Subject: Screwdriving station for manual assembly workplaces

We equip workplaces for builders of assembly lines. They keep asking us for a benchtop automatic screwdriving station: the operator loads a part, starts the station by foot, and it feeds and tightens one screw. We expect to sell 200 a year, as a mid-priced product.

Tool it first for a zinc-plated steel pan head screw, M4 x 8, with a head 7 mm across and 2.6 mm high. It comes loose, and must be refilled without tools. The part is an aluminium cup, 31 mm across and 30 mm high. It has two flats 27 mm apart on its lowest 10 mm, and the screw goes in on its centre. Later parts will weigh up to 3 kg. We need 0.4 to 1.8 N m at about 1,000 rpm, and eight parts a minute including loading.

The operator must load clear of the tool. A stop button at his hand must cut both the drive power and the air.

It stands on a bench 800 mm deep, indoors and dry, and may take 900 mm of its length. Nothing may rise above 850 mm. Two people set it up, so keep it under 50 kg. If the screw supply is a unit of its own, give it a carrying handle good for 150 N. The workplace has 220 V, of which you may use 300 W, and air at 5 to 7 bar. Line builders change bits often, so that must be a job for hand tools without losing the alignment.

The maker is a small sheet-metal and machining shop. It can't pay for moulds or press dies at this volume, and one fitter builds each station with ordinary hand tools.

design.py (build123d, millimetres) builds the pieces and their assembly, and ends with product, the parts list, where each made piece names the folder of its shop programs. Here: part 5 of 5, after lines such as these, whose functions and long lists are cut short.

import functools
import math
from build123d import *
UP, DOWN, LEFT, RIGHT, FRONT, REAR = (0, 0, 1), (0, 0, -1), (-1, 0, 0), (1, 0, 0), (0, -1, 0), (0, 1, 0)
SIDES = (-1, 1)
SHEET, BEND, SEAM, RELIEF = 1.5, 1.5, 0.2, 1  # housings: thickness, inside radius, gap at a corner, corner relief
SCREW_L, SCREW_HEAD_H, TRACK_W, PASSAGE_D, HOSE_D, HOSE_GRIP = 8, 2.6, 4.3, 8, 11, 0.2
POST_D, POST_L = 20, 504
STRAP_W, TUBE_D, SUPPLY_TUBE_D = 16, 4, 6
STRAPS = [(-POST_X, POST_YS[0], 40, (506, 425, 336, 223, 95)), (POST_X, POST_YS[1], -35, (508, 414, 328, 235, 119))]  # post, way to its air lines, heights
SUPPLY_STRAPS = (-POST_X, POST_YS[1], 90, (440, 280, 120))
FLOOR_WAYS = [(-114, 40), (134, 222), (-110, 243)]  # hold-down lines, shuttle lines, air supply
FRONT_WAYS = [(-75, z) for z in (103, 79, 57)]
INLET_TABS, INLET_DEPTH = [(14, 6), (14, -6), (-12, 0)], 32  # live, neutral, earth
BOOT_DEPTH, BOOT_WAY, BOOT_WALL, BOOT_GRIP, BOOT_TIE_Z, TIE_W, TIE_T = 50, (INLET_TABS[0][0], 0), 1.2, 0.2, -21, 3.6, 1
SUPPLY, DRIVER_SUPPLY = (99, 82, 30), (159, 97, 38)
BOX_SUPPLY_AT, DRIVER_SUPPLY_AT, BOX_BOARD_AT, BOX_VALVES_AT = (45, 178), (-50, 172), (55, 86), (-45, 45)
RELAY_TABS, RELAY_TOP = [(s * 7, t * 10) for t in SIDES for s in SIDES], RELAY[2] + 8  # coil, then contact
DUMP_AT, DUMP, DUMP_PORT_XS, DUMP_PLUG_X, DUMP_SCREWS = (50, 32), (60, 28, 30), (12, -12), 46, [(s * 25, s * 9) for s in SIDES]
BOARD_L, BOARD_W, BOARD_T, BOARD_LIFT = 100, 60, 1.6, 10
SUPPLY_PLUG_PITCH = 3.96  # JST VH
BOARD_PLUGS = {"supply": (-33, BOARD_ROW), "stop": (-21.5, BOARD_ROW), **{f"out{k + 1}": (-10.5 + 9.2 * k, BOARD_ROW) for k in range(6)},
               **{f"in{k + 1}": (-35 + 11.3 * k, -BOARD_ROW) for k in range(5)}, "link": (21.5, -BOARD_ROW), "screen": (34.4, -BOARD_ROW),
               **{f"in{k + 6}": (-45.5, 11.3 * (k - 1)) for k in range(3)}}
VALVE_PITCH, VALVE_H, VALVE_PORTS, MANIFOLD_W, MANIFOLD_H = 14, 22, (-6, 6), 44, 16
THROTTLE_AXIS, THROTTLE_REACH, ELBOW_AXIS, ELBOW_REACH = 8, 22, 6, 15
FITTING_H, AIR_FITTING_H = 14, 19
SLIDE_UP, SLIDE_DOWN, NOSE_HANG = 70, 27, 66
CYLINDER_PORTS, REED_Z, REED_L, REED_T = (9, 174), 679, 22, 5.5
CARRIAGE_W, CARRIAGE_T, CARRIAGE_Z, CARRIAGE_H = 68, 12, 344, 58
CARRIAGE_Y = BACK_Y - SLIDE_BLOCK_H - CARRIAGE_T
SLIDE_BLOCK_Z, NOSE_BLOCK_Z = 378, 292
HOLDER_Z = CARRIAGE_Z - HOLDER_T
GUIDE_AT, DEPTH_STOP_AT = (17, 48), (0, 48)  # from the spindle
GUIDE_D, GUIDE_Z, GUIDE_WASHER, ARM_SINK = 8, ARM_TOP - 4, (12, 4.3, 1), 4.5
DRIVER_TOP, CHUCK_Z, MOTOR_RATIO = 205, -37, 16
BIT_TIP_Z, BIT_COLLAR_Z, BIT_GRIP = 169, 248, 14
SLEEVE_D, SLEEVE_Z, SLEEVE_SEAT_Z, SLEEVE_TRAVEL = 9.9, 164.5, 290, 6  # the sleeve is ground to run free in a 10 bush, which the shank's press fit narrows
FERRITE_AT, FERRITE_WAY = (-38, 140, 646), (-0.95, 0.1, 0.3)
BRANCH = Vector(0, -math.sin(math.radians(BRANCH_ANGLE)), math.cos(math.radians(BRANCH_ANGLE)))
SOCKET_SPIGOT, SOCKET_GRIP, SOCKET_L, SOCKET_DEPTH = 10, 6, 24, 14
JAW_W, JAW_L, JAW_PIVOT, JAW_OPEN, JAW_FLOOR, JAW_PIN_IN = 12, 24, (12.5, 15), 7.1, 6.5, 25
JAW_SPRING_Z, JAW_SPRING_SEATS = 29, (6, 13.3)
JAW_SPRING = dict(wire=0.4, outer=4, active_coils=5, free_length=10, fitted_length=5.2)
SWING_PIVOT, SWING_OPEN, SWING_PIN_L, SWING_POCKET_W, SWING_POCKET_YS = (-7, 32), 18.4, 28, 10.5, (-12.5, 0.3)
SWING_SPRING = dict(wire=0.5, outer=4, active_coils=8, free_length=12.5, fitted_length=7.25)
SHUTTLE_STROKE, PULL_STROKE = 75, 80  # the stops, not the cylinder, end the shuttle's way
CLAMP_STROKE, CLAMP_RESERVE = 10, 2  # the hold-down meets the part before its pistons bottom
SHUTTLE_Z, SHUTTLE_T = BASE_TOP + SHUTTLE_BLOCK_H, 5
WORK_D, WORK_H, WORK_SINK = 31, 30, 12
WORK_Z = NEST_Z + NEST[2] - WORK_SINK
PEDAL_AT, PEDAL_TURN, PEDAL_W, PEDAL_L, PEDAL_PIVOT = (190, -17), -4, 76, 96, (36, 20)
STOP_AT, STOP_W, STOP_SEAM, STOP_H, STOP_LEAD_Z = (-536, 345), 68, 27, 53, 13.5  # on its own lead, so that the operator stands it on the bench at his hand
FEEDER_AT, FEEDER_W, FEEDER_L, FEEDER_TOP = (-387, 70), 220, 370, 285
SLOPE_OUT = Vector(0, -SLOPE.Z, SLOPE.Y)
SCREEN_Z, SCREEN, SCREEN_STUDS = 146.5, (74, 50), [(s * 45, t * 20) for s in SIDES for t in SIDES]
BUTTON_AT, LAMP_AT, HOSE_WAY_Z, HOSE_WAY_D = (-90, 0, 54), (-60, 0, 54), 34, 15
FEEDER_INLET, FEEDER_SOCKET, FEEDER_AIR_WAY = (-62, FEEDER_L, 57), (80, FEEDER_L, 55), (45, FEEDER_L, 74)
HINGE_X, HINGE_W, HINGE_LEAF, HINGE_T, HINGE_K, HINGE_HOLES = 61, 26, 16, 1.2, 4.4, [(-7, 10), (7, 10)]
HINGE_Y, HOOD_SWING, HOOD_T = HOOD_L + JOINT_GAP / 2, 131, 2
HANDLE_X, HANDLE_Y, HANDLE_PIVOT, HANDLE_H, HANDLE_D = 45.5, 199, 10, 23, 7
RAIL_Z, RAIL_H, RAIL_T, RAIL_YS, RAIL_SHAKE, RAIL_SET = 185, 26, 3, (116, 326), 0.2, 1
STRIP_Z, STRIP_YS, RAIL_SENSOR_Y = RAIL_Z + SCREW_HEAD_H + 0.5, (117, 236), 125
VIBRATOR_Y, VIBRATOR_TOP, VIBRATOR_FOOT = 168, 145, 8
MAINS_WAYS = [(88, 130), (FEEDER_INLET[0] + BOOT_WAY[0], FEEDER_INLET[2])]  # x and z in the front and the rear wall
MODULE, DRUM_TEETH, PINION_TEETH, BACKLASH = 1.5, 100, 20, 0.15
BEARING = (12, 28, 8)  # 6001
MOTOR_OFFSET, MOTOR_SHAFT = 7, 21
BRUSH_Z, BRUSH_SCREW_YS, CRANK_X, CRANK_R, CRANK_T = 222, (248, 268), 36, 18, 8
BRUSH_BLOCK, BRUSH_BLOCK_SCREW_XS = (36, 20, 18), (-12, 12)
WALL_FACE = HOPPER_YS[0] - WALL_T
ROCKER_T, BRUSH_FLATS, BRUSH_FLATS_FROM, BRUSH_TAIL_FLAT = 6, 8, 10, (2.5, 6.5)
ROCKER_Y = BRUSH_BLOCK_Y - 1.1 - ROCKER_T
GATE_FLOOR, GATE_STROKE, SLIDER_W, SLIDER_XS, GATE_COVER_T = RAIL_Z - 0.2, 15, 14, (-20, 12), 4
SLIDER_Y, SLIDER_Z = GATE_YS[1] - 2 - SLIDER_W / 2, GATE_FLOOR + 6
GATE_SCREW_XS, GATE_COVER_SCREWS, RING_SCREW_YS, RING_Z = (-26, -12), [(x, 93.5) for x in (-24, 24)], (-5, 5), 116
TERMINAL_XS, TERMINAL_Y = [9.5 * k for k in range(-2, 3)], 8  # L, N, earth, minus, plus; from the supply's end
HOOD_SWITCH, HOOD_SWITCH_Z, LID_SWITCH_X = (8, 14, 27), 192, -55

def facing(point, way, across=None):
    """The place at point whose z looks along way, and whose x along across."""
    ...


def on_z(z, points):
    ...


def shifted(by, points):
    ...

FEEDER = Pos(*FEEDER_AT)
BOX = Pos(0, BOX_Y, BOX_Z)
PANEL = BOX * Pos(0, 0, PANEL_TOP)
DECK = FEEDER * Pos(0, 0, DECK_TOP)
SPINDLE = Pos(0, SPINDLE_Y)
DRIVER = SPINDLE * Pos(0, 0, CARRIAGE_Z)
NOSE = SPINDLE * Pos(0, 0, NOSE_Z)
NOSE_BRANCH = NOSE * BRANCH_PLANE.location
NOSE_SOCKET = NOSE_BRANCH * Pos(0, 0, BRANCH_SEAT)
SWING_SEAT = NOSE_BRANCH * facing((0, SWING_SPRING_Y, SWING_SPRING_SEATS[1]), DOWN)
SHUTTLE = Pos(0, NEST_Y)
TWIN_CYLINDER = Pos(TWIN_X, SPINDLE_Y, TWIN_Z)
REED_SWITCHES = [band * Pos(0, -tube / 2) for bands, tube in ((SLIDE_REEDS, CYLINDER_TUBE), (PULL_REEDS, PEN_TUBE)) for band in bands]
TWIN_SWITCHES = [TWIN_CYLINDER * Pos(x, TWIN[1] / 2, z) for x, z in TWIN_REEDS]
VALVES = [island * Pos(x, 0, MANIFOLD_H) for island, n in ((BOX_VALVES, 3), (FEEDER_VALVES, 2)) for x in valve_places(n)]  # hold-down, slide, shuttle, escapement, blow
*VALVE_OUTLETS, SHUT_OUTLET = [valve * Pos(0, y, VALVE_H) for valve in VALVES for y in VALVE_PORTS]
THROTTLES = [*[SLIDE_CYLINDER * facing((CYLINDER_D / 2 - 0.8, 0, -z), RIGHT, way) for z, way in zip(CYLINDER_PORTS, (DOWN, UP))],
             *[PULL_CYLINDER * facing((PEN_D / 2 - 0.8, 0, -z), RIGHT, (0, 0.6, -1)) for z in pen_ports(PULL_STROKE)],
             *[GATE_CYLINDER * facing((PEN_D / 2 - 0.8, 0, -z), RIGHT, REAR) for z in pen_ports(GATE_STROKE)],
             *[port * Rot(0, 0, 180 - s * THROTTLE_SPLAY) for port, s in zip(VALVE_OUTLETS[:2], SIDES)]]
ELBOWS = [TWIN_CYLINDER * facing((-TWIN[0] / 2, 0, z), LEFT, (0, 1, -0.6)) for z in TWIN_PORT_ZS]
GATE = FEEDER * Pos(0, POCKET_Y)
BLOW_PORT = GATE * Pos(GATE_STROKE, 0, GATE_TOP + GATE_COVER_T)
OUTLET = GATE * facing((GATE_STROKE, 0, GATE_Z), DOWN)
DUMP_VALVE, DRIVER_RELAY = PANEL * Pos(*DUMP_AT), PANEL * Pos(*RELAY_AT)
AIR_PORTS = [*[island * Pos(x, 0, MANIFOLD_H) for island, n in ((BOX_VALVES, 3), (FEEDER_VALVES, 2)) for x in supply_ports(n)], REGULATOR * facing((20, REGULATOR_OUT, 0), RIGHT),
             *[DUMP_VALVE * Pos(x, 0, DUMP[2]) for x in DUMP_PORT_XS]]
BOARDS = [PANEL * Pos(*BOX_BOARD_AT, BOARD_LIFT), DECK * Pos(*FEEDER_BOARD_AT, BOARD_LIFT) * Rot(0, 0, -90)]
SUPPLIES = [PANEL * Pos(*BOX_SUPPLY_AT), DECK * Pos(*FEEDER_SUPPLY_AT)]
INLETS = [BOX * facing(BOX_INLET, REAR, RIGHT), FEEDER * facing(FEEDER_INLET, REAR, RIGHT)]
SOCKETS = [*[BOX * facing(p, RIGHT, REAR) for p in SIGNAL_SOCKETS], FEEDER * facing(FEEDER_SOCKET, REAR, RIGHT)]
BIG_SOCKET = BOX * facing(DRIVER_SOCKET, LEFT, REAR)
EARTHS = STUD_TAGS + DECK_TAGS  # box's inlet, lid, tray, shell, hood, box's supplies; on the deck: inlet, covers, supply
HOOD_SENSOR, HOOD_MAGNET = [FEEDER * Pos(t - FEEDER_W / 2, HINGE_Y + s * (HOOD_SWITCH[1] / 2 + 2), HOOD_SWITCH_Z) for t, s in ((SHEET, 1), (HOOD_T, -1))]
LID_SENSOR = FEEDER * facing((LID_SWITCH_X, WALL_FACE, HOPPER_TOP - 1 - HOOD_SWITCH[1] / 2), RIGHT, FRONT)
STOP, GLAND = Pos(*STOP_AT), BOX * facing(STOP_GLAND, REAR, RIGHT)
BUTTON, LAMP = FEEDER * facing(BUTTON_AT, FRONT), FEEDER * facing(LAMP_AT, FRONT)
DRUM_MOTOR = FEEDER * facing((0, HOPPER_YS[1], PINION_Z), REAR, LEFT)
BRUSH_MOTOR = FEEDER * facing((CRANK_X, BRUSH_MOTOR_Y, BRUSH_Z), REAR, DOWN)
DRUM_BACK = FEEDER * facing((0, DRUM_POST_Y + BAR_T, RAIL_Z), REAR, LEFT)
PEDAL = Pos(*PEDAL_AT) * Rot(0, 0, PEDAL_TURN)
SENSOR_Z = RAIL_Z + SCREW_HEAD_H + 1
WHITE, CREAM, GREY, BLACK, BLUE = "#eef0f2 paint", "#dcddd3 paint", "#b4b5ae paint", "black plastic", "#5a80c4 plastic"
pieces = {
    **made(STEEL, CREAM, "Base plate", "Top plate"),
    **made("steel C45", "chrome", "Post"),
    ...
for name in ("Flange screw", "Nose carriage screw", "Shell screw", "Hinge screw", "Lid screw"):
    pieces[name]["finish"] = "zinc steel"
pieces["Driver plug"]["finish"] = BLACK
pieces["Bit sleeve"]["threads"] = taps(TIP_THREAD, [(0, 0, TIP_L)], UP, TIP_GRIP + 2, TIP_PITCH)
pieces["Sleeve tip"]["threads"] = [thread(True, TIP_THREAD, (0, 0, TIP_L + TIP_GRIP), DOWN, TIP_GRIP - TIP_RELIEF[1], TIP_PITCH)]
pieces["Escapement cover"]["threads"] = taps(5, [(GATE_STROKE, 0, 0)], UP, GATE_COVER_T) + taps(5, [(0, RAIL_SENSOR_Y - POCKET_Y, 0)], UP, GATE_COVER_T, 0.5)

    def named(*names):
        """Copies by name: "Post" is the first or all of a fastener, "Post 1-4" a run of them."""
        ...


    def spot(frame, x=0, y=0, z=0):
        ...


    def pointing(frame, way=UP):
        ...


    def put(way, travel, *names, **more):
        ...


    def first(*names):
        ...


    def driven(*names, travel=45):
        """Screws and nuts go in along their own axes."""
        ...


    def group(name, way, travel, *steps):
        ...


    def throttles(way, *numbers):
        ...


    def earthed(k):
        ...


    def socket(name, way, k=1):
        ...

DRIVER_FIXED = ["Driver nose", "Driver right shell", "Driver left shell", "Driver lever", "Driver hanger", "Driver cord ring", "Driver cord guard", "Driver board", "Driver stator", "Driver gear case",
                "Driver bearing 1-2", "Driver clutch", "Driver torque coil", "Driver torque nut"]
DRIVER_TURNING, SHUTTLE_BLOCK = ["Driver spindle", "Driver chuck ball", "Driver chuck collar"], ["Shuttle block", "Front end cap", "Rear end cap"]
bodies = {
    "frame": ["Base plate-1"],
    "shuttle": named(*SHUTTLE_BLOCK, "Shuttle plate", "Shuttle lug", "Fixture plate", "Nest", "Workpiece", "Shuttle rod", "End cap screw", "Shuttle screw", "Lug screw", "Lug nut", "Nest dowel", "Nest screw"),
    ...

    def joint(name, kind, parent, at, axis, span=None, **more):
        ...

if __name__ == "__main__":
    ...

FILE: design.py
    joints = [
        joint("hold-down", "slide", "frame", spot(TWIN_CYLINDER), UP, [0, CLAMP_STROKE]),
        joint("shuttle", "slide", "frame", spot(SHUTTLE, z=SHUTTLE_Z), REAR, [0, SHUTTLE_STROKE], after={"slide": SLIDE_UP, "hold-down": CLAMP_STROKE}),
        joint("slide", "slide", "frame", [0, CARRIAGE_Y + CARRIAGE_T, SLIDE_BLOCK_Z], UP, [-SLIDE_DOWN, SLIDE_UP]),
        joint("nose", "slide", "slide", [0, CARRIAGE_Y + CARRIAGE_T, NOSE_BLOCK_Z], UP, [-NOSE_HANG, SLIDE_DOWN]),
        joint("spindle", "hinge", "slide", spot(DRIVER), DOWN),
        joint("rotor", "hinge", "slide", spot(DRIVER, z=120), DOWN),
        joint("sleeve", "slide", "spindle", spot(SPINDLE, z=SLEEVE_SEAT_Z), UP, [0, SLEEVE_TRAVEL]),
        joint("swing tube", "hinge", "nose", spot(NOSE_BRANCH, 0, *SWING_PIVOT), LEFT, [-SWING_OPEN, 1.6]),
        joint("right jaw", "hinge", "nose", spot(NOSE, JAW_PIVOT[0], 0, JAW_PIVOT[1]), FRONT, [-JAW_OPEN, 4.1]),
        joint("left jaw", "hinge", "nose", spot(NOSE, -JAW_PIVOT[0], 0, JAW_PIVOT[1]), REAR, [-JAW_OPEN, 4.1]),
        joint("drum", "hinge", "frame", spot(DRUM_BACK, z=-BEARING[2]), REAR),
        joint("pinion", "hinge", "frame", spot(DRUM_MOTOR), REAR),
        joint("crank", "hinge", "frame", spot(BRUSH_MOTOR), REAR),
        joint("brush", "hinge", "frame", spot(FEEDER, 0, WALL_FACE - BRUSH_BLOCK[1] / 2, BRUSH_Z), REAR),
        joint("feed rail", "slide", "frame", spot(FEEDER, 0, VIBRATOR_Y, VIBRATOR_TOP), REAR, [-RAIL_SHAKE, RAIL_SHAKE]),  # on leaning leaf springs, so it also rises a little going forward
        joint("escapement", "slide", "frame", spot(GATE, z=SLIDER_Z), RIGHT, [0, GATE_STROKE]),
        joint("hood", "hinge", "frame", spot(FEEDER, 0, HINGE_Y, FEEDER_TOP + HINGE_K / 2), LEFT, [0, HOOD_SWING], holds_by="hand"),
        joint("handle", "hinge", "frame", spot(FEEDER, 0, HANDLE_Y, FEEDER_TOP + HANDLE_PIVOT), RIGHT, [-90, 90], holds_by=["Handle-1", "Handle foot-1"]),
        joint("treadle", "hinge", "frame", spot(PEDAL, 0, *PEDAL_PIVOT), pointing(PEDAL, RIGHT), [0, 4], holds_by=["Pedal treadle-1", "Pedal base-1"]),  # its own return spring holds it up
    ]

    # The shop presses in clinch nuts, standoffs, dowels, hose sockets and pins, so these go in before anything that the fitter adds; the nosepiece comes to him whole
    order = [
        first("Base plate"), put(DOWN, 30, "Stand foot 1-4"), *driven("Stand foot screw"),
        # shuttle
        *group("shuttle guide", UP, 40, first("Shuttle rail", *SHUTTLE_BLOCK), *driven("End cap screw", travel=25)),
        *driven("Shuttle rail screw 2-3"), put(UP, 45, "Shuttle rail screw 1", aside={copy: [0, SHUTTLE_STROKE, 0] for copy in named(*SHUTTLE_BLOCK, "End cap screw")}),
        put(UP, 40, "Bumper 1-2"), *driven("Bumper screw 1-2"),
        *group("shuttle top", UP, 40, first("Shuttle plate"), *driven("Nest dowel"), put(DOWN, 20, "Shuttle lug"), *driven("Lug screw")), *driven("Shuttle screw"),
        put(UP, 40, "Fixture plate"), put(UP, 40, "Nest"), *driven("Nest screw", travel=70),
        *group("shuttle drive", REAR, 400, first("Shuttle cylinder foot"), put(REAR, 140, "Shuttle cylinder", "Shuttle rod"), *driven("Pen cylinder nut", travel=110), put(FRONT, 25, "Lug nut 2")),
        *driven("Cylinder foot screw"), *driven("Lug nut 1", travel=90), *throttles(RIGHT, 3, 4), put(RIGHT, 20, "Reed switch 3-4"), {"put": named("Small reed band 1-2"), "in_place": "wound"},
        # hold-down
        put(UP, 120, "Clamp upright"), *driven("Upright screw"), put(LEFT, 30, "Twin cylinder", "Twin rods", "Twin switch 1-2"), *driven("Twin cylinder screw"), put(LEFT, 20, "Elbow 1-2"),
        put(UP, 30, "Hold down"), *driven("Hold down screw"),
        # posts and box
        put(UP, 30, "Post 1-4"), *driven("Post washer 1-4"), *driven("Lower post screw"), put(UP, 30, "Top plate"),
        *group("box", UP, 30, first("Electric box"), put(DOWN, 15, "Panel standoff"), *driven("Inlet nut 1-2", travel=15), *driven("Head nut", travel=15), put(FRONT, 15, "Earth stud 1", "Earth stud 6"),
               *[{"put": named(nuts), "path": [[0, 0, -10], [x, 0, 0], [0, 0, 40]]} for nuts, x in (("Lid nut 1-2", 25), ("Lid nut 3-4", -25))],
               put(FRONT, 15, "Small grommet 1-3")), *driven("Post washer 5-8"), *driven("Upper post screw"), put(UP, 15, "Large grommet 1-3"),
        # head
        {"group": "head", "steps": [
            first("Back plate"), *driven("Head dowel 1-2"), *group("head block", REAR, 30, first("Head block"), *driven("Head dowel 3-4")), *driven("Back plate screw"), put(DOWN, 30, "Head rib"), *driven("Rib screw"),
            put(FRONT, 30, "Slide rail", "Slide block 1-2"), *driven("Slide rail screw 2", "Slide rail screw 4-6"),
            put(FRONT, 45, "Slide rail screw 1", "Slide rail screw 3", aside={copy: [0, 0, 36] for copy in named("Slide block 1-2")}), put(FRONT, 30, "Bumper 3"), *driven("Bumper screw 3"),
            *group("nose", FRONT, 40, first("Nose carriage"), *driven("Head dowel 5-6"), put(DOWN, 20, "Nose arm"), *driven("Arm screw")), *driven("Nose carriage screw"),
            *group("carriage", FRONT, 110, first("Driver carriage"), *driven("Head dowel 7-8"), put(DOWN, 20, "Driver holder"), *driven("Holder screw"), put(UP, 20, "Carriage cap"), *driven("Cap screw"), put(UP, 20, "Floating joint"),
                   put(DOWN, 60, "Depth stop"), *driven("Depth stop nut", travel=20)), *driven("Carriage screw"),
            put(RIGHT, 40, "Nose spring"), put(UP, 280, "Guide rod"), put(UP, 20, "Guide washer"), *driven("Guide screw"),
            *group("slide drive", UP, 130, first("Cylinder bracket"), put(UP, 130, "Slide cylinder", "Slide rod"), *driven("Cylinder nut", travel=120), *driven("Rod nut")), *driven("Bracket screw"),
            *throttles(LEFT, 1, 2), put(FRONT, 20, "Reed switch 1-2"), {"put": named("Reed band 1-2"), "in_place": "wound"},
            *group("nosepiece", DOWN, 40, first("Nose body"), *group("shank", UP, 20, first("Nose shank"), put(DOWN, 20, "Nose bush")), put(BRANCH, 20, "Hose socket 1"),
                   put(-BRANCH, 45, "Swing spring"), put(-BRANCH, 45, "Swing tube"), *driven("Swing pin"), put(RIGHT, 20, "Jaw spring 1"), put(LEFT, 20, "Jaw spring 2"),
                   put(RIGHT, 20, "Jaw 1"), put(LEFT, 20, "Jaw 2"), put(REAR, 40, "Jaw pin")), *driven("Nose clamp screw"),
        ]}, {"put": ["@head"], "from": list(FRONT), "travel": 320}, *driven("Head washer"), *driven("Head bolt"),
        *group("tool", UP, 400, first(*DRIVER_FIXED, "Driver rotor", *DRIVER_TURNING),
               {"group": "bit", "steps": [first("Bit"), put(UP, 160, "Bit sleeve"), *group("tip", DOWN, 25, first("Sleeve tip"), put(DOWN, 15, "Sleeve magnet")), put(UP, 40, "Sleeve spring")]},
               {"put": ["@bit"], "from": list(DOWN), "travel": 30, "aside": {"Driver chuck collar-1": [0, 0, 5], "Driver chuck ball-1": [-0.7, 0, 0]}}), *driven("Flange screw"),
        {"put": named("Ferrite"), "in_place": "threaded"},
        # wiring
        *group("panel", UP, 170, first("Wiring panel"), put(UP, 30, "Power supply 1", "Driver supply"), *driven("Box supply screw"),
               put(UP, 30, "Driver relay"), *driven("Relay screw"), put(UP, 30, "Dump valve", "Dump valve coil"), *driven("Dump valve screw"), put(UP, 20, "Supply fitting 5-6"),
               put(UP, 30, "Box manifold", "Box valve 1-3", "Box valve coil 1-3"), *driven("Manifold screw 1-2"), put(UP, 20, "Tube fitting 1-4", "Supply fitting 1-2", "Board standoff 1-4"),
               *throttles(UP, 7, 8), put(UP, 20, "Control board 1"), *driven("Board screw 1-4")), *driven("Panel screw"),
        put(REAR, 40, "Mains inlet 1", "Mains rocker 1"), *driven("Inlet screw 1-2"), put(FRONT, 20, "Inlet boot 1"), {"put": named("Cable tie 1"), "in_place": "tied"}, *earthed(1), *earthed(6),
        *socket("Driver", LEFT), *socket("Signal", RIGHT, 1), *socket("Signal", RIGHT, 2),
        put(REAR, 20, "Gland"), put(FRONT, 15, "Gland nut"),
        *group("lid", UP, 20, first("Box lid"), put(DOWN, 15, "Earth stud 2"), *earthed(2), put(UP, 15, "Lid pull"), *driven("Pull screw")), *driven("Lid screw"),
        {"put": named("Strap 1-10", "Long strap 1-3"), "in_place": "wound"}, put(UP, 20, "Workpiece"),
        # feeder
        {"group": "feeder", "steps": [
            first("Feeder tray"), put(RIGHT, 15, "Earth stud 3"), put(RIGHT, 20, "Lap strip 1"), put(LEFT, 20, "Lap strip 2"), *driven("Inlet nut 3-4", travel=15),
            *group("deck", UP, 90, first("Feeder deck"),
                   *group("hopper", UP, 30, first("Hopper rear"), put(FRONT, 30, "Hopper trough"), put(FRONT, 30, "Hopper front"), put(FRONT, 15, "Wall grommet 1-2", "Lid switch")), *driven("Hopper screw"),
                   put(FRONT, 120, "Gear motor 1", "Gear motor shaft 1"), *driven("Motor screw 1-3"), put(REAR, 30, "Pinion"), *driven("Pinion set screw", travel=15),
                   put(UP, 30, "Vibrator", "Vibrator table"), *driven("Vibrator screw"), put(UP, 30, "Rail link"), *driven("Link screw"),
                   *group("rail", REAR, 220, first("Rail plate 1"), put(RIGHT, 15, "Rail spacer 3-4"), put(RIGHT, 15, "Rail plate 2"), put(LEFT, 20, "Lead in guide 1"), put(RIGHT, 20, "Lead in guide 2"),
                          *driven("Guide bolt", "Rail nut 3-4")),
                   *[put(UP, 20, copy.replace("-", " ")) for copy in named("Fed screw 1-12")], put(RIGHT, 15, "Rail spacer 1-2"), put(FRONT, 130, "Head strip"), *driven("Link bolt", "Rail nut 1-2"),
                   *group("brush bearing", FRONT, 20, first("Brush block"), put(FRONT, 15, "Bush 1"), put(REAR, 15, "Bush 2")), *driven("Brush block screw"), *driven("Brush block nut", travel=15),
                   *group("brush", REAR, 110, first("Brush shaft"), put(DOWN, 15, "Brush"), *driven("Brush screw")), put(FRONT, 15, "Rocker"), *driven("Rocker set screw", travel=15),
                   *group("brush drive", FRONT, 20, first("Brush motor bracket"), put(FRONT, 30, "Gear motor 2", "Gear motor shaft 2"), *driven("Motor screw 4-6"),
                          *group("crank", REAR, 15, first("Crank"), *driven("Crank pin")), *driven("Crank set screw", travel=15)), *driven("Motor bracket screw"), *driven("Motor bracket nut", travel=15),
                   *group("drum", REAR, 40, first("Drum post"), put(REAR, 25, "Bearing outer 1", "Bearing inner 1"), put(REAR, 25, "Bearing outer 2", "Bearing inner 2"), *driven("Keeper washer"), *driven("Keeper screw"),
                          put(FRONT, 30, "Drum shaft"), put(REAR, 10, "Drum washer"), *driven("Drum shaft screw"), put(FRONT, 20, "Drum"), *driven("Drum screw")), *driven("Feeder post screw 1-2"),
                   *group("escapement", FRONT, 40, first("Escapement post"), *group("escapement block", UP, 20, first("Escapement block"), put(DOWN, 20, "Hose socket 2")), *driven("Escapement screw"),
                          put(LEFT, 40, "Escapement cylinder", "Escapement rod"), *[{"put": named(name), "path": [[12, 0, 0], [0, 0, 25]]} for name in ("Slider nut", "Escapement slider")], *throttles(FRONT, 5, 6),
                          put(UP, 20, "Escapement cover"), *driven("Escapement cover screw"), put(UP, 20, "Blow throttle", "Blow banjo"), put(RIGHT, 30, "Ring sensor"), *driven("Ring sensor screw")),
                   *driven("Feeder post screw 3-4"), put(UP, 30, "Rail sensor"), *driven("Sensor nut", travel=25),
                   {"put": named("Power supply 2"), "path": [[0, -15, 0], [0, 0, 60]]}, *driven("Deck supply screw"), put(UP, 30, "Terminal guard"), *driven("Guard screw"),
                   put(UP, 30, "Feeder manifold", "Feeder valve 1-2", "Feeder valve coil 1-2"), *driven("Manifold screw 3-4"), put(UP, 20, "Board standoff 5-8", "Earth tag 7-9"), put(UP, 20, "Earth washer 1-3"),
                   {"put": named("Tube fitting 5-7", "Supply fitting 3", "Port plug"), "path": [[0, 0, 50], [80, 0, 0]]},
                   *driven("Deck earth screw"), put(UP, 20, "Control board 2"), *driven("Board screw 5-8")),
            put(DOWN, 30, "Feeder foot 1-4"), *driven("Feeder foot screw"), *earthed(3),
            put(FRONT, 40, "Feed button", "Feed button cap"), put(FRONT, 40, "Alarm lamp", "Alarm lens"), {"put": named("Panel nut 1-2"), "path": [[0, 30, 0], [10, 0, 0], [0, 0, 50]]},
            put(REAR, 40, "Mains inlet 2", "Mains rocker 2"), *driven("Inlet screw 3-4"), put(FRONT, 16, "Inlet boot 2"), {"put": named("Cable tie 2"), "in_place": "tied"}, *socket("Signal", REAR, 3), put(REAR, 15, "Small grommet 4"),
            *group("shell", UP, 220, first("Feeder shell"), put(LEFT, 20, "Shell side"), put(DOWN, 200, "Corner angle 1-2"), put(DOWN, 20, "Handle bar"), put(RIGHT, 15, "Earth stud 4"), *earthed(4), put(RIGHT, 15, "Hood switch"),
                   *group("front", FRONT, 20, first("Screen panel"), put(REAR, 15, "Screen stud 1-4")), put(REAR, 20, "Screen"), *driven("Screen nut"),
                   put(UP, 20, "Handle", "Handle foot 1-2"), *driven("Handle screw"), put(REAR, 20, "Regulator", "Regulator knob", "Regulator bowl"), *driven("Regulator screw"),
                   put(RIGHT, 20, "Supply fitting 4"), put(LEFT, 20, "Air cock")), *driven("Shell screw"),
            *group("hood", UP, 30, first("Feeder hood"), *driven("Hinge nut", travel=15), put(DOWN, 15, "Earth stud 5"), *earthed(5), put(RIGHT, 15, "Hood magnet"), put(SLOPE_OUT, 15, "Knob"), *driven("Knob screw")),
            put(UP, 15, "Fixed leaf 1", "Moving leaf 1"), put(UP, 15, "Fixed leaf 2", "Moving leaf 2"), *driven("Hinge screw"), *group("hopper lid", UP, 20, first("Hopper lid"), put(DOWN, 15, "Lid magnet")),
        ]}, {"put": ["@feeder"], "from": list(UP), "travel": 30},
        put(UP, 40, "Pedal base", "Pedal treadle"), put(UP, 40, "Stop box", "Stop box cover", "Stop button", "Stop button head"),
    ]

    LANDED = WORK_Z + WORK_H - SLEEVE_Z  # where the slide is when the sleeve meets the part

    def joined(kind, other, *names):
        return [[copy, other, kind] for copy in named(*names)]

    def at(frame, x=0, y=0, z=0):
        return (frame * Pos(x, y, z)).position

    def stop_at(body, point, way):
        return [body, [round(v, 2) for v in point], [round(v, 3) for v in Vector(way).normalized()]]

    def laid(d, *corners):
        """A fixed run of straight lengths and bends of a little over three diameters."""
        corners = [Vector(c) for c in corners]
        ways = [(b - a).normalized() for a, b in zip(corners, corners[1:])]
        run = [stop_at("frame", corners[0], ways[0])]
        for corner, a, b in zip(corners[1:], ways, ways[1:]):
            reach = 3.3 * d * math.tan(math.radians(a.get_angle(b)) / 2)
            run += [stop_at("frame", corner - a * reach, a), stop_at("frame", corner + b * reach, b)]
        return run + [stop_at("frame", corners[-1], ways[-1])]

    def hung(before, points, after):
        """A free run that curves through the points, from one fixed run to another."""
        chain = [Vector(*p) for p in (before[-1][1], *points, after[0][1])]
        return before + [stop_at("frame", b, (b - a).normalized() * (c - b).length + (c - b).normalized() * (b - a).length) for a, b, c in zip(chain, chain[1:], chain[2:])] + after

    def held(body, frame, start, end, way=UP):
        """A straight length along way in a fitting or plug."""
        return [stop_at(body, at(frame, *(Vector(way) * k)), at(frame, *(Vector(way) * (end - start))) - at(frame)) for k in (start, end)]

    def over(z, point):
        return (point.X, point.Y, z)

    def arch(d, a, z, b, *between):
        """From one upright terminal to another, at a height."""
        return laid(d, a, over(z, a), *on_z(z, between), over(z, b), b)

    def to_wall(d, a, frame, end, *between, lead=24):
        """From an upright terminal to the back of a part that sits in a wall."""
        end, turn = at(frame, *end), at(frame, end[0], end[1], end[2] - lead)
        return laid(d, a, over(end.Z, a), *on_z(end.Z, between), turn, end)

    def cable(d, finish, through):
        return {"d": d, "finish": finish, "through": through}

    def paired(through):
        """A red and a black core side by side."""
        return [cable(CORE_D, finish, [[body, [round(v + 0.75 * s, 2) for v in point], way] for body, point, way in through]) for s, finish in zip(SIDES, (BLACK, RED))]

    def terminals(frame, size):
        return [at(frame, x, TERMINAL_Y - size[0] / 2, 18) for x in TERMINAL_XS]

    def push_in(throttle, out=3):
        """Into a throttle's socket, from outside."""
        return held("frame", throttle * Pos(0, 0, THROTTLE_AXIS), THROTTLE_REACH + out, THROTTLE_REACH - 11, RIGHT)

    def down_post(k, d, aside, *zs):
        x, y, way, _ = STRAPS[k]
        return [stop_at("frame", at(Pos(x, y, z) * Rot(0, 0, way + aside), (POST_D + d) / 2 + 0.05), DOWN) for z in zs]

    def out_of_boot(inlet, k):
        """Live or neutral, from its tab to the boot's way out."""
        x, y = INLET_TABS[k]
        return [stop_at("frame", at(inlet, x, *place), FRONT) for place in ((y, -INLET_DEPTH), (math.copysign(WIRE_D / 2, y), 2 - BOOT_DEPTH))]

    CORE_D, WIRE_D, LEAD_D, SIGNAL_D, MAINS_D, CORD_D = 1.8, 2.4, 3, 5.5, 6.5, 7
    EARTH = "#a8c020 plastic"
    MAINS = "#6a3a1c plastic", "#3a78d0 plastic", EARTH  # live, neutral, earth
    RED, SLATE, CLEAR_TUBE = "red plastic", "#74777a plastic", "clear"
    BOX_PLUG, FEEDER_PLUG = [{name: at(board, x, y, BOARD_T) for name, (x, y) in BOARD_PLUGS.items()} for board in BOARDS]
    BOX_24, FEEDER_24 = [terminals(frame, SUPPLY) for frame in SUPPLIES]
    BOX_30 = terminals(PANEL * Pos(*DRIVER_SUPPLY_AT), DRIVER_SUPPLY)
    OUTLETS = [at(port, z=4) for port in VALVE_OUTLETS]
    COILS = [at(valve, 0, MANIFOLD_W / 2 + 18, VALVE_H + 5) for valve in VALVES]
    AIR = [at(port, z=4) for port in AIR_PORTS]
    BOX_TAG, LID_TAG, TRAY_TAG, SHELL_TAG, _, SUPPLIES_TAG, DECK_TAG, BOND_TAG, SUPPLY_TAG = [at(earth, 17, 0, 2.2) for earth in EARTHS]
    BLOW_IN = at(BLOW_PORT, THROTTLE_REACH - 11, 0, THROTTLE_AXIS)
    FLOOR, WALL = [at(BOX, x, y) for x, y in FLOOR_WAYS], [at(BOX, x, 0, z) for x, z in FRONT_WAYS]
    REEDS = [at(switch, 0, -REED_T / 2, s * REED_L / 2) for switch, s in zip(REED_SWITCHES, (-1, 1, -1, -1))]
    TABS = [[at(inlet, x, y, -INLET_DEPTH) for x, y in INLET_TABS] for inlet in INLETS]
    AIR_WAY, HOSE_WAY = at(FEEDER, *FEEDER_AIR_WAY), at(FEEDER, z=HOSE_WAY_Z)
    FERRITE = facing(FERRITE_AT, FERRITE_WAY)
    SUPPLY_RISERS = [(SUPPLY_STRAPS[0] + s * 3.05, SUPPLY_STRAPS[1] + (POST_D + SUPPLY_TUBE_D) / 2) for s in SIDES]
    RELAY_PINS = [at(DRIVER_RELAY, x, y, RELAY_TOP) for x, y in RELAY_TABS]
    SHEATH_START, SHEATH_END = at(INLETS[1], *BOOT_WAY, 2 - BOOT_DEPTH), (FEEDER_24[0] + FEEDER_24[1]) / 2 + (0, 0, 18)
    SHEATH = laid(MAINS_D, SHEATH_START, SHEATH_START + (0, -50, 0), SHEATH_START + (85, -50, 0), *[at(FEEDER, MAINS_WAYS[0][0], y, MAINS_WAYS[0][1]) for y in (255, 110)], over(MAINS_WAYS[0][1], SHEATH_END), SHEATH_END)
    HOLD_STARTS = [[at(throttle, THROTTLE_REACH + out, 0, THROTTLE_AXIS) for out in (-11, 8)] for throttle in THROTTLES[6:]]
    HOLD_WAYS = [FLOOR[0] + (s * -1.5 - 1, s * 2 - 1, 4) for s in SIDES]
    HOLD_RUN, SHUTTLE_RUN = [(-117, 262, 62), (-109, 222, 47), (-94, 194, 40), (-79, 183, 48)], [(137, 447, 76), (98, 371, 70)]
    SLIDE_LINE = hung(laid(TUBE_D, OUTLETS[3], over(WALL[1].Z, OUTLETS[3]), WALL[1] + (0, 16, 0), WALL[1] + (0, -3, 0)), [(-72, 218, 631), (-55, 199, 642), (-33, 183, 629), (-21, 174, 603), (-18, 172.5, 587)],
                      push_in(THROTTLES[0]))

    # Rails. Each housing takes 220 V through its own booted inlet, switch and 4 A fuse. The inlet's earth has a locked stud or screw of its own, and so has each cover.
    #   Box, 24 V 2.2 A: board, three valve coils (25 mA each; outputs 1 to 3), the driver's run input (output 4), dump valve (85 mA; output 5), driver relay (40 mA; output 6).
    #     Inputs: torque reached (1) on the driver's cord, slide up and down (2, 3), pedal (4), shuttle out and in (5, 6), part clamped and hold-down raised (7, 8).
    #     Each axis starts on the switch of the one before it.
    #   Box, 30 V 5 A, 10 A peak, through the relay: the driver's own three-phase bridge, 2.9 A at 0.7 N m and 7.4 A as the clutch trips at 1.8 N m; two 5 A pins carry each pole.
    #   Feeder, 24 V 2.2 A: board, drum and brush motors (0.6 A each when stalled; outputs 1, 2), vibrator (0.5 A, pulsed; output 3),
    #     escapement and blow coils (outputs 4, 5), alarm lamp (output 6). Inputs: feed button (1), rail sensor (2), ring sensor (3),
    #     hood switch (4) and hopper lid switch (5), which halt motors and escapement while either is open.
    #   Each board makes 5 V 0.5 A for its controller and the screen. The boards talk over the link cable.
    #   At the boards each pin-out has a keyed plug of its own: supply JST VHR-2, stop Molex Micro-Fit 43645-0200, link JST PHR-3, outputs XHP-2, inputs XHP-3, screen XHP-4
    #   The stop button's two contacts cut the box's outputs and, over the link cable, the feeder's. The relay then drops the 30 V, and the dump valve shuts off the air and
    #     vents both islands, as when the mains fail: no cylinder is driven, and slide and hold-down only sink by their weight. The air comes back slowly, after a tread on the pedal.
    #   Air, 5 bar: cock, filter regulator, dump valve, the box's valve island, then the feeder's.
    cables = [
        # screw hose, driver cord, pedal and link; the pedal's lead is 2 m long, and its slack lies under the base
        cable(HOSE_D, CLEAR_TUBE, hung(
            hung(held("frame", OUTLET, SOCKET_L - SOCKET_DEPTH, 46), [(-376, 156, 62)], [stop_at("frame", HOSE_WAY, (0.05, -1, -0.13))]),
            [(-376, 33, 24), (-350, 8, 12), (-310, -8, 7), (-254, -17, 6), (-196, 13, 6), (-148, 66, 6), (-90, 180, 6), (-40, 380, 7), (-26, 470, 7), (-24, 530, 13), (-25, 575, 38), (-38, 597, 90), (-91, 585, 202),
             (-139, 535, 298), (-167, 440, 391), (-174, 335, 465), (-162, 262, 508), (-130, 210, 522), (-95, 160, 517), (-66, 120, 499), (-44, 88, 470), (-27, 68, 435), (-15, 59, 392), (-6, 62, 345)],
            held("nose", NOSE_SOCKET, SOCKET_L + 8, SOCKET_L - SOCKET_DEPTH))),
        cable(CORD_D, "black rubber", hung(
            held("frame", BIG_SOCKET, 20, 31), [(-205, 323, 633), (-183, 346, 646), (-160, 322, 657), (-160, 278, 655), (-167, 235, 648), (-160, 200, 639), (-138, 177, 636), (-103, 160, 644)],
            held("slide", FERRITE, 18, -17) + held("slide", DRIVER, DRIVER_TOP + 69, DRIVER_TOP))),
        cable(SIGNAL_D, SLATE, hung(
            held("frame", SOCKETS[0], 20, 31), [(213, 322, 542), (230, 318, 480), (224, 310, 400), (211, 300, 281), (205, 290, 184), (212, 296, 110), (212, 320, 45), (192, 368, 9), (140, 415, 5), (75, 425, 4),
                                                (25, 380, 4), (14, 230, 4), (47, 40, 4), (80, 215, 4), (112, 385, 4), (145, 225, 4), (168, 115, 4)], held("frame", PEDAL * Pos(-20, 0, 6), 64, 47, REAR))),
        cable(SIGNAL_D, "black rubber", hung(
            held("frame", SOCKETS[1], 20, 31), [(212, 355, 540), (211, 363, 474), (192, 378, 347), (151, 395, 161), (105, 410, 97), (62, 445, 54), (5, 460, 37), (-60, 462, 34), (-119, 462, 34), (-202, 478, 35), (-270, 498, 44)],
            held("frame", SOCKETS[2], 31, 20))),
        # the emergency stop's lead, four cores
        cable(SIGNAL_D, "black rubber", hung(
            held("frame", GLAND, -8, 24), [(-128, 556, 610), (-127, 535, 500), (-125, 514, 330), (-125, 513, 90), (-128, 520, 35), (-152, 546, 4), (-205, 560, 3), (-278, 604, 3), (-400, 625, 3), (-510, 550, 3), (-535, 465, 5)],
            held("frame", STOP * Pos(0, STOP_W / 2, STOP_LEAD_Z), 26, 9, REAR))),
        # air: supply, hold-down, slide, shuttle, escapement, blow
        # With its coil off each valve feeds its rear port: hold-down down, slide up, shuttle out, escapement at the rail, blow shut
        cable(SUPPLY_TUBE_D, CLEAR_TUBE, hung(
            held("frame", AIR_PORTS[3], 4, AIR_FITTING_H + 2), [(-300, 470, 185), (-296, 476, 115), (-268, 482, 78), (-217, 492, 58), (-178, 506, 27), (-151, 508, 24)],
            laid(SUPPLY_TUBE_D, (*SUPPLY_RISERS[0], 70), (*SUPPLY_RISERS[0], 456), (-122, 505, 490), over(522, FLOOR[2] + (-3, 1.5)), over(672, FLOOR[2] + (-3, 1.5)), over(672, AIR[4]), AIR[4]))),
        cable(SUPPLY_TUBE_D, CLEAR_TUBE, arch(SUPPLY_TUBE_D, AIR[5], 626, AIR[1])),
        cable(SUPPLY_TUBE_D, CLEAR_TUBE, hung(
            laid(SUPPLY_TUBE_D, AIR[0], over(680, AIR[0]), over(680, FLOOR[2] + (3, -1.5)), over(522, FLOOR[2] + (3, -1.5)), (-116, 499, 490), (*SUPPLY_RISERS[1], 456), (*SUPPLY_RISERS[1], 70)),
            [(-141, 517, 17), (-172, 515, 17), (-217, 498, 46), (-272, 488, 67), (-322, 482, 74)],
            laid(SUPPLY_TUBE_D, AIR_WAY + (0, 8, 0), AIR_WAY + (0, -115, 0), (AIR[2].X, 275, 100), over(100, AIR[2]), AIR[2]))),
        *[cable(TUBE_D, CLEAR_TUBE, hung(
            laid(TUBE_D, *HOLD_STARTS[k], over(HOLD_STARTS[k][0].Z, HOLD_WAYS[k]), HOLD_WAYS[k]) + down_post(0, TUBE_D, 10 * s, 508, 86), shifted((1.2 * s, 0.8 * s, 1.4 * s), HOLD_RUN),
            held("frame", ELBOWS[k] * Pos(0, 0, ELBOW_AXIS), ELBOW_REACH + 3, ELBOW_REACH - 9, RIGHT))) for k, s in enumerate(SIDES)],
        cable(TUBE_D, CLEAR_TUBE, SLIDE_LINE),
        cable(TUBE_D, CLEAR_TUBE, hung(laid(TUBE_D, OUTLETS[2], over(WALL[0].Z + 1.3, OUTLETS[2]), WALL[0] + (0, 16, 1.3), WALL[0] + (0, -3, 1.3)), [(-62, 213, 650), (-41, 194, 656), (-24, 179, 670)], push_in(THROTTLES[1]))),
        *[cable(TUBE_D, BLACK, hung(
            laid(TUBE_D, OUTLETS[4 + k], over(650 + 6 * k, OUTLETS[4 + k]), (70, 380 + 8 * k, 650 + 6 * k), (110, 411 + 8 * k, 596 + 5 * k), over(596 + 5 * k, FLOOR[1] + (s * 2 - 14, -22 - s)), FLOOR[1] + (s * 2, -s, -1))
            + down_post(1, TUBE_D, 10 * s, 513, 110), shifted((0, 0, 2 * s), SHUTTLE_RUN) + run, push_in(THROTTLES[2 + k])))
          for k, s, run in ((0, -1, [(62, 322, 82), (53, 255, 82)]), (1, 1, []))],
        *[cable(TUBE_D, BLACK, laid(TUBE_D, OUTLETS[7 - k], over(z, OUTLETS[7 - k]), (-345 + 6 * k, 160 - 5 * k, z), over(z, port), port))
          for k, z, port in ((k, 148 - 6 * k, at(THROTTLES[4 + k], THROTTLE_REACH - 11, 0, THROTTLE_AXIS)) for k in range(2))],
        cable(TUBE_D, BLACK, laid(TUBE_D, OUTLETS[8], over(BLOW_IN.Z, OUTLETS[8]), BLOW_IN + (36, 0, 0), BLOW_IN)),
        # black spiral wrap round the slide's lower line and the free runs to the fixture
        cable(7, BLACK, SLIDE_LINE[5:-2]),
        cable(9, BLACK, hung(down_post(0, TUBE_D, 0, 86), HOLD_RUN, held("frame", ELBOWS[0], ELBOW_REACH + 3, 0, RIGHT))[1:-2]),
        # in the box: mains and earth
        *[cable(WIRE_D, MAINS[k], (start := out_of_boot(INLETS[0], k))[:1] + laid(WIRE_D, start[1][1], Vector(*start[1][1]) + (0, -24, 0), over(start[1][1][2], BOX_24[k]), BOX_24[k])) for k in range(2)],
        cable(WIRE_D, EARTH, laid(WIRE_D, TABS[0][2], TABS[0][2] + (0, -30, 0), TABS[0][2] + (-26, -30, 20), BOX_TAG + (-16, 0, 0), BOX_TAG)),
        cable(WIRE_D, EARTH, laid(WIRE_D, SUPPLIES_TAG, SUPPLIES_TAG + (-12, 0, 0), SUPPLIES_TAG + (-12, -40, -8), over(640, BOX_24[2]), BOX_24[2])),
        *[cable(WIRE_D, MAINS[k], arch(WIRE_D, BOX_24[k], 596 + 4 * k, BOX_30[k])) for k in range(3)],
        cable(WIRE_D, EARTH, laid(WIRE_D, BOX_30[2], over(610, BOX_30[2]), (-70, 470, 618), (-120, 470, 640), (LID_TAG.X, 410, 670), LID_TAG + (0, 14, 0), LID_TAG)),  # long enough to lay the lid aside
        # 24 V, 30 V through the relay, and the stop button's two pairs
        *[cable(WIRE_D, finish, arch(WIRE_D, BOX_24[k], 574 + 5 * k, BOX_PLUG["supply"] + (s * SUPPLY_PLUG_PITCH / 2, 0, 0))) for k, finish, s in ((3, BLACK, 1), (4, RED, -1))],
        cable(WIRE_D, RED, arch(WIRE_D, BOX_30[4], 610, RELAY_PINS[2])),
        cable(WIRE_D, RED, to_wall(WIRE_D, RELAY_PINS[3], BIG_SOCKET, (0, 3, -10))),
        cable(WIRE_D, BLACK, to_wall(WIRE_D, BOX_30[3], BIG_SOCKET, (3, 0, -10))),
        *paired(to_wall(LEAD_D, BOX_PLUG["stop"], GLAND, (0, 1, -8), lead=30)),
        *paired(laid(LEAD_D, at(GLAND, 0, -1, -8), at(GLAND, 0, -1, -28), (92, 385, 645), at(SOCKETS[1], 2, 0, -30), at(SOCKETS[1], 2, 0, -10))),
        # the box's outputs and inputs, on leads of two or three cores
        *[cable(LEAD_D, SLATE, arch(LEAD_D, BOX_PLUG[f"out{k + 1}"], 612 - 4 * k, COILS[k], (20, 338 - 5 * k))) for k in range(3)],
        cable(LEAD_D, SLATE, to_wall(LEAD_D, BOX_PLUG["out4"], BIG_SOCKET, (0, -3, -10), (40, 315))),
        *[cable(CORE_D, finish, arch(CORE_D, BOX_PLUG["out5"] + (1.25 * s, 0, 0), 604, at(DUMP_VALVE, DUMP_PLUG_X + 1.25 * s, 0, DUMP[2] + 5))) for s, finish in zip(SIDES, (RED, BLACK))],
        *[cable(CORE_D, finish, arch(CORE_D, BOX_PLUG["out6"] + (1.25 * s, 0, 0), 598, pin)) for s, finish, pin in zip(SIDES, (RED, BLACK), RELAY_PINS)],
        cable(LEAD_D, SLATE, to_wall(LEAD_D, BOX_PLUG["in1"], BIG_SOCKET, (-3, 0, -10), (0, 297))),
        cable(WIRE_D, SLATE, hung(laid(WIRE_D, BOX_PLUG["in2"], over(WALL[0].Z - 2, BOX_PLUG["in2"]), (-40, 262, WALL[0].Z - 2), WALL[0] + (0, 12, -2), WALL[0] + (0, -3, -2)), [(-56, 207, 646), (-22, 172, 643)],
                                  [stop_at("frame", REEDS[0], UP)])),
        cable(WIRE_D, SLATE, hung(laid(WIRE_D, BOX_PLUG["in3"], over(WALL[2].Z, BOX_PLUG["in3"]), (-10, 258, WALL[2].Z), WALL[2] + (0, 18, 0), WALL[2] + (0, -2, 0)),
                                  [(-75, 224, 607), (-68, 212, 629), (-54, 196, 638), (-24, 168, 634)], [stop_at("frame", REEDS[1], DOWN)])),
        cable(LEAD_D, SLATE, to_wall(LEAD_D, BOX_PLUG["in4"], SOCKETS[0], (0, 0, -10), lead=14)),
        *[cable(WIRE_D, BLACK, hung(
            arch(WIRE_D, BOX_PLUG[f"in{5 + k}"], 614 + 20 * k, FLOOR[1] + (x, y, -4), (126, 385)) + down_post(1, WIRE_D, 27 * s, 513, 110), shifted((2.8 * s, 0, 0), SHUTTLE_RUN) + run,
            [stop_at("frame", REEDS[2 + k] + (0, out, 0), FRONT) for out in (reach, 0)]))
          for k, s, x, y, reach, run in ((0, -1, -2, -3, 4, [(62, 330, 46), (47, 285, 44)]), (1, 1, 2, 3, 18, [(62, 340, 56)]))],
        *[cable(WIRE_D, BLACK, hung(
            arch(WIRE_D, BOX_PLUG[f"in{7 + k}"], 632 + 3 * k, FLOOR[0] + (x, y, -4)) + down_post(0, WIRE_D, 27 * s, 510, 86), shifted((-2 * s, 0, 2 * s), HOLD_RUN[:3]) + [(-66 + 3 * k, 172, 42 + 3 * k)],
            held("frame", TWIN_SWITCHES[k], -REED_L / 2 - 14, -REED_L / 2))) for k, s, x, y in ((0, -1, 3.8, -1.5), (1, 1, 0, 3.8))],
        cable(LEAD_D, SLATE, to_wall(LEAD_D, BOX_PLUG["link"], SOCKETS[1], (-2, 0, -10), lead=14)),
        # in the feeder: live and neutral, which run in a sheathed cable from inside the inlet's boot to inside the terminal guard; earth and 24 V
        cable(MAINS_D, BLACK, SHEATH),
        *[cable(WIRE_D, MAINS[k], out_of_boot(INLETS[1], k) + SHEATH[1:-1] + [stop_at("frame", point, DOWN) for point in (SHEATH_END + (s * WIRE_D / 2, 0, 0), FEEDER_24[k])]) for k, s in enumerate(SIDES)],

        cable(WIRE_D, EARTH, laid(WIRE_D, TABS[1][2], TABS[1][2] + (0, -28, 0), (-483, 380, 50), (-483, DECK_TAG.Y, DECK_TAG.Z), DECK_TAG)),
        cable(WIRE_D, EARTH, laid(WIRE_D, SUPPLY_TAG, SUPPLY_TAG + (-10, 0, 0), (-436, 125, 90), over(90, FEEDER_24[2] + (-12, 16, 0)), over(90, FEEDER_24[2]), FEEDER_24[2])),
        cable(WIRE_D, EARTH, laid(WIRE_D, BOND_TAG, (TRAY_TAG.X, BOND_TAG.Y, BOND_TAG.Z), over(BOND_TAG.Z, TRAY_TAG), TRAY_TAG)),
        cable(WIRE_D, EARTH, laid(WIRE_D, TRAY_TAG, TRAY_TAG + (0, 0, -14), (-490.5, 150, 62), (-490.5, SHELL_TAG.Y, 62), (-490.5, SHELL_TAG.Y, 112), SHELL_TAG + (0, 0, -14), SHELL_TAG)),
        cable(WIRE_D, EARTH, hung(laid(WIRE_D, SHELL_TAG, SHELL_TAG + (0, 0, -10), (-491, 272, 133), (-484, 272, 225)), [(-479, 276, 252), (-476, 256, 268)], held("hood", EARTHS[4] * Pos(0, 0, 2.2), 20, 17, RIGHT))),
        *[cable(WIRE_D, finish, arch(WIRE_D, FEEDER_24[k], 98 + 4 * k, FEEDER_PLUG["supply"] + (0, s * SUPPLY_PLUG_PITCH / 2, 0), (-350, 96), (-448, 125), (-448, 205)))
          for k, finish, s in ((3, BLACK, -1), (4, RED, 1))],
        # motors, vibrator, coils and lamp
        *paired(to_wall(LEAD_D, FEEDER_PLUG["out1"], DRUM_MOTOR, (11, -MOTOR_OFFSET, -55), (-425, 240), (-425, 285), lead=26)),
        *paired(laid(LEAD_D, FEEDER_PLUG["out2"], over(70, FEEDER_PLUG["out2"]), (-412, 193, 70), (-355, 193, 70), over(70, at(BRUSH_MOTOR, 0, -18, -73)), at(BRUSH_MOTOR, 0, -18, -73), at(BRUSH_MOTOR, 0, -18, -55))),
        *paired(to_wall(LEAD_D, FEEDER_PLUG["out3"], DECK * facing((-21, VIBRATOR_Y + 10, 72), RIGHT), (0, 0, 0), lead=16)),
        *[cable(LEAD_D, SLATE, laid(LEAD_D, FEEDER_PLUG[f"out{k + 4}"], over(78 + 5 * k, FEEDER_PLUG[f"out{k + 4}"]), (-414 - 6 * k, 193, 78 + 5 * k), (-356, 193, 78 + 5 * k), (-352 + 3 * k, 225, 112 + 4 * k),
                                    over(112 + 4 * k, COILS[3 + k]), COILS[3 + k])) for k in range(2)],
        cable(LEAD_D, SLATE, laid(LEAD_D, FEEDER_PLUG["out6"], over(66, FEEDER_PLUG["out6"]), at(LAMP, z=-50), at(LAMP, z=-28))),
        # button, sensors, screen and link
        cable(LEAD_D, SLATE, laid(LEAD_D, FEEDER_PLUG["in1"], over(66, FEEDER_PLUG["in1"]), (-472, 205, 66), (-472, 150, 66), at(BUTTON, z=-50), at(BUTTON, z=-28))),
        cable(LEAD_D, SLATE, arch(LEAD_D, FEEDER_PLUG["in2"], 240, at(FEEDER, 0, RAIL_SENSOR_Y, SENSOR_Z + 30))),
        cable(LEAD_D, SLATE, to_wall(LEAD_D, FEEDER_PLUG["in3"], FEEDER * facing((0, SLIDER_Y - 9, RING_Z + 13), REAR), (0, 0, 0), (-460, 150), lead=18)),
        cable(LEAD_D, SLATE, arch(LEAD_D, FEEDER_PLUG["in4"], 160, at(HOOD_SENSOR, HOOD_SWITCH[0] / 2))),
        cable(LEAD_D, SLATE, laid(LEAD_D, FEEDER_PLUG["in5"], over(140, FEEDER_PLUG["in5"]), over(140, at(LID_SENSOR, HOOD_SWITCH[0] / 2, 0, -24)), *[at(LID_SENSOR, HOOD_SWITCH[0] / 2, 0, z) for z in (-24, 0)])),
        cable(LEAD_D, SLATE, to_wall(LEAD_D, FEEDER_PLUG["screen"], FEEDER * facing((0, SHEET + 11, SCREEN_Z - 15), FRONT), (0, 0, 0), lead=30)),
        *[cable(LEAD_D, SLATE, laid(LEAD_D, FEEDER_PLUG[name], over(76 + 2 * s, FEEDER_PLUG[name]), (-450 + 8 * s, 262, 76 + 2 * s), (-450 + 8 * s, 399 + 2 * s, 76 + 2 * s), (-335, 399 + 2 * s, 72),
                                    at(SOCKETS[2], 2 * s, 0, -38), at(SOCKETS[2], 2 * s, 0, -10))) for name, s in (("link", -1), ("stop", 1))],
    ]

    product = {
        "name": "Benchtop screwdriving station with blow feeder",
        "yearly": 200,
        "pieces": pieces,
        "bodies": bodies,
        "joins": [
            *joined("press", "Electric box-1", "Panel standoff", "Lid nut", "Head nut", "Inlet nut 1-2"), *joined("press", "Feeder tray-1", "Inlet nut 3-4"), *joined("press", "Feeder hood-1", "Hinge nut"),
            *joined("press", "Shuttle plate-1", "Nest dowel"), *joined("press", "Crank-1", "Crank pin"),
            *joined("press", "Back plate-1", "Head dowel 1-2"), *joined("press", "Head block-1", "Head dowel 3-4"), *joined("press", "Nose carriage-1", "Head dowel 5-6"),
            *joined("press", "Driver carriage-1", "Head dowel 7-8"), *joined("press", "Nose shank-1", "Nose bush"), *joined("glue", "Sleeve tip-1", "Sleeve magnet"),
            *[[f"Inlet boot-{k}", f"Mains inlet-{k}", "press"] for k in (1, 2)], *[[f"Cable tie-{k}", f"Inlet boot-{k}", "tie"] for k in (1, 2)],
            *joined("press", "Nose body-1", "Nose shank", "Hose socket 1", "Jaw pin", "Swing pin"), *joined("press", "Escapement block-1", "Hose socket 2"), *joined("press", "Brush block-1", "Bush 1-2"),
            *joined("clamp", "Nose arm-1", "Nose shank"), *joined("clamp", "Reed band-1", "Slide cylinder", "Reed switch 1"), *joined("clamp", "Reed band-2", "Slide cylinder", "Reed switch 2"),
            *joined("clamp", "Small reed band-1", "Shuttle cylinder", "Reed switch 3"), *joined("clamp", "Small reed band-2", "Shuttle cylinder", "Reed switch 4"),
            *[[f"Throttle banjo-{k + 1}", f"Throttle-{k + 1}", "press"] for k in range(len(THROTTLES))], ["Blow banjo-1", "Blow throttle-1", "press"],  # a banjo swivels stiffly on two O-rings
            *joined("glue", "Feeder shell-1", "Hood switch"), *joined("glue", "Feeder hood-1", "Hood magnet"), *joined("glue", "Hopper front-1", "Lid switch"), *joined("glue", "Hopper lid-1", "Lid magnet"),  # their own foam tape
            *[[f"Earth stud-{k}", f"{sheet}-1", "weld"] for k, sheet in enumerate(("Electric box", "Box lid", "Feeder tray", "Shell side", "Feeder hood", "Electric box"), 1)],  # masked when coated
            *joined("snap", "Electric box-1", "Small grommet 1-3"), *joined("snap", "Top plate-1", "Large grommet 1-3"), *joined("snap", "Feeder tray-1", "Small grommet 4"),
            *joined("snap", "Hopper front-1", "Wall grommet 1"), *joined("snap", "Hopper rear-1", "Wall grommet 2"),
            *joined("tie", "Post-1", "Strap 1-5"), *joined("tie", "Post-4", "Strap 6-10"), *joined("tie", "Post-2", "Long strap 1-3"),
            *joined("weld", "Feeder tray-1", "Lap strip 1-2"), *joined("weld", "Feeder shell-1", "Corner angle 1-2"), *joined("weld", "Shell side-1", "Corner angle 1"),  # spot welds
            *joined("weld", "Feeder shell-1", "Shell side", "Handle bar"), *joined("weld", "Screen panel-1", "Feeder shell", "Shell side", "Screen stud 1-4"),
            *joined("weld", "Hopper trough-1", "Hopper front", "Hopper rear"),  # TIG, and stud welds
            *joined("rests", "Nest-1", "Workpiece"), *joined("rests", "Hopper lid-1", "Hopper front", "Hopper rear"),
            *joined("rests", "Rail plate-1", "Fed screw 1-12"), *joined("rests", "Rail plate-2", "Fed screw 1-12"),
        ],
        "joints": joints,
        "stops": [
            {"joint": "shuttle", "at": 0, "between": ["Front end cap-1", "Bumper-1"]},
            {"joint": "shuttle", "at": SHUTTLE_STROKE, "between": ["Rear end cap-1", "Bumper-2"]},
            {"joint": "nose", "at": SLIDE_DOWN, "between": ["Nose arm-1", "Depth stop-1"]},  # ends the slide's way down
            {"joint": "nose", "at": -NOSE_HANG, "between": ["Guide washer-1", "Driver holder-1"]},
            {"joint": "slide", "at": SLIDE_UP, "between": ["Slide rod-1", "Slide cylinder-1"]},
            {"joint": "sleeve", "at": 0, "between": ["Bit sleeve-1", "Bit-1"]},
            {"joint": "sleeve", "at": SLEEVE_TRAVEL, "between": ["Bit sleeve-1", "Driver spindle-1"]},
            {"joint": "escapement", "at": GATE_STROKE, "between": ["Escapement slider-1", "Escapement block-1"]},
            {"joint": "hood", "at": 0, "between": ["Feeder hood-1", "Screen panel-1"]},
            {"joint": "hood", "at": HOOD_SWING, "between": ["Feeder hood-1", "Handle-1"]},  # it leans on the upright handle; a hard push folds the handle and lays the hood further back
        ],
        "loops": [{"between": ["brush", "crank"], "type": "slot", "at": spot(FEEDER, CRANK_X + CRANK_R, ROCKER_Y + ROCKER_T / 2, BRUSH_Z), "axis": list(REAR), "along": list(RIGHT)}],
        "couples": [
            {"follows": "rotor", "drive": "spindle", "ratio": MOTOR_RATIO, "between": ["Driver rotor-1", "Driver spindle-1"], "unit": True},
            {"follows": "pinion", "drive": "drum", "ratio": -DRUM_TEETH / PINION_TEETH, "between": ["Pinion-1", "Drum-1"]},
        ],
        "followers": [
            {"joint": "nose", "between": ["Nose carriage-1", "Bumper-3"], "toward": -1},
            {"joint": "swing tube", "between": ["Swing tube-1", "Bit sleeve-1", "Sleeve tip-1"], "toward": -1},
            {"joint": "right jaw", "between": ["Jaw-1", "Bit sleeve-1", "Sleeve tip-1"], "toward": -1},
            {"joint": "left jaw", "between": ["Jaw-2", "Bit sleeve-1", "Sleeve tip-1"], "toward": -1},
        ],
        "springs": [
            {"copy": "Nose spring-1", "from": ["nose", spot(SPINDLE, *GUIDE_AT, GUIDE_Z)], "to": ["slide", spot(SPINDLE, *GUIDE_AT, HOLDER_Z)]},
            {"copy": "Sleeve spring-1", "from": ["sleeve", spot(SPINDLE, z=SLEEVE_SEAT_Z)], "to": ["spindle", spot(DRIVER, z=CHUCK_Z)]},
            {"copy": "Swing spring-1", "from": ["nose", spot(SWING_SEAT)], "to": ["swing tube", spot(SWING_SEAT, z=SWING_SPRING["fitted_length"])]},
            *[{"copy": f"Jaw spring-{k}", "from": ["nose", spot(NOSE, s * JAW_SPRING_SEATS[0], 0, JAW_SPRING_Z)],
               "to": [jaw, spot(NOSE, s * (JAW_SPRING_SEATS[0] + JAW_SPRING["fitted_length"]), 0, JAW_SPRING_Z)]} for k, s, jaw in ((1, 1, "right jaw"), (2, -1, "left jaw"))],
        ],
        "drives": [  # cylinders: the pulling side at 5 bar, and at 7 bar for the peak
            {"joint": "slide", "by": ["Slide cylinder-1", "Slide rod-1"], "rated": 86, "peak": 120, "speed": 250},
            {"joint": "shuttle", "by": ["Shuttle cylinder-1", "Shuttle rod-1"], "rated": 33, "peak": 46, "speed": 200},
            {"joint": "hold-down", "by": ["Twin cylinder-1", "Twin rods-1"], "rated": 50, "peak": 70, "speed": 100},
            {"joint": "spindle", "by": ["Driver stator-1", "Driver rotor-1"], "rated": 0.7, "peak": 1.8, "speed": 6000},
            {"joint": "drum", "by": ["Gear motor-1", "Gear motor shaft-1"], "rated": 2.2, "peak": 8, "speed": 72},
            {"joint": "crank", "by": ["Gear motor-2", "Gear motor shaft-2"], "rated": 0.5, "peak": 1.8, "speed": 360},
            {"joint": "feed rail", "by": ["Vibrator-1", "Vibrator table-1"], "rated": 20, "peak": 30, "speed": 60},
            {"joint": "escapement", "by": ["Escapement cylinder-1", "Escapement rod-1"], "rated": 33, "peak": 46, "speed": 150},
        ],
        "tools": [{"on": "Bit-1", "at": spot(SPINDLE, z=BIT_TIP_Z), "payload_kg": 0.01}, {"on": "Nest-1", "at": spot(SHUTTLE, z=WORK_Z), "payload_kg": 3}],
        "cables": cables,
        "order": order,
        "beside": ["Feeder tray-1"],
        "show": [
            {"move": {"slide": SLIDE_UP, "drum": 30, "crank": 180}, "seconds": 0.6},
            {"move": {"treadle": 4, "hold-down": CLAMP_STROKE, "escapement": GATE_STROKE, "drum": 60, "crank": 360}, "seconds": 0.5},
            {"move": {"treadle": 0, "shuttle": SHUTTLE_STROKE, "escapement": 0, "drum": 110, "crank": 630}, "seconds": 0.8},
            {"move": {"hold-down": CLAMP_RESERVE, "feed rail": RAIL_SHAKE, "drum": 130, "crank": 720}, "seconds": 0.3},
            {"move": {"slide": LANDED + SCREW_L, "spindle": 360, "feed rail": -RAIL_SHAKE, "drum": 185, "crank": 1020}, "seconds": 0.8},
            {"move": {"slide": LANDED, "spindle": 4320, "feed rail": 0, "drum": 233, "crank": 1270}, "seconds": 0.7, "steady": True},
            {"move": {"slide": -SLIDE_DOWN, "sleeve": SLIDE_DOWN + LANDED, "spindle": 4680, "drum": 240, "crank": 1305}, "seconds": 0.1, "steady": True},
            {"move": {"slide": LANDED, "sleeve": 0, "drum": 247, "crank": 1340}, "seconds": 0.1},
            {"move": {"slide": SLIDE_UP, "drum": 290, "crank": 1620}, "seconds": 0.7},
            {"move": {"hold-down": CLAMP_STROKE, "escapement": GATE_STROKE, "drum": 310, "crank": 1710}, "seconds": 0.3},
            {"move": {"shuttle": 0, "escapement": 0, "drum": 360, "crank": 1980}, "seconds": 0.8},
        ],
        "spec": {"grams": 37500, "volts": 220, "watts": 300,
                 "flows": [{"of": "air", "bar": 0.5, "in": spot(BLOW_PORT, z=-3.8), "out": spot(OUTLET, z=SOCKET_L - SOCKET_DEPTH - 2), "open": {"escapement": GATE_STROKE}, "bore": 2}],
                 "work": [{"drive": "slide", "by": "fluid", "out": "slide", "travel": SLIDE_UP + SLIDE_DOWN, "newtons": 40, "rated": 86}],
                 "loads": [{"on": "Handle-1", "newtons": 150, "way": list(UP)}, {"on": "Driver holder-1", "newtons": 140, "way": list(UP), "at": spot(DRIVER)}, {"joint": "spindle", "newton_metres": 1.8},
                           {"on": "Nest-1", "newtons": 240, "way": list(DOWN)}]},
    }
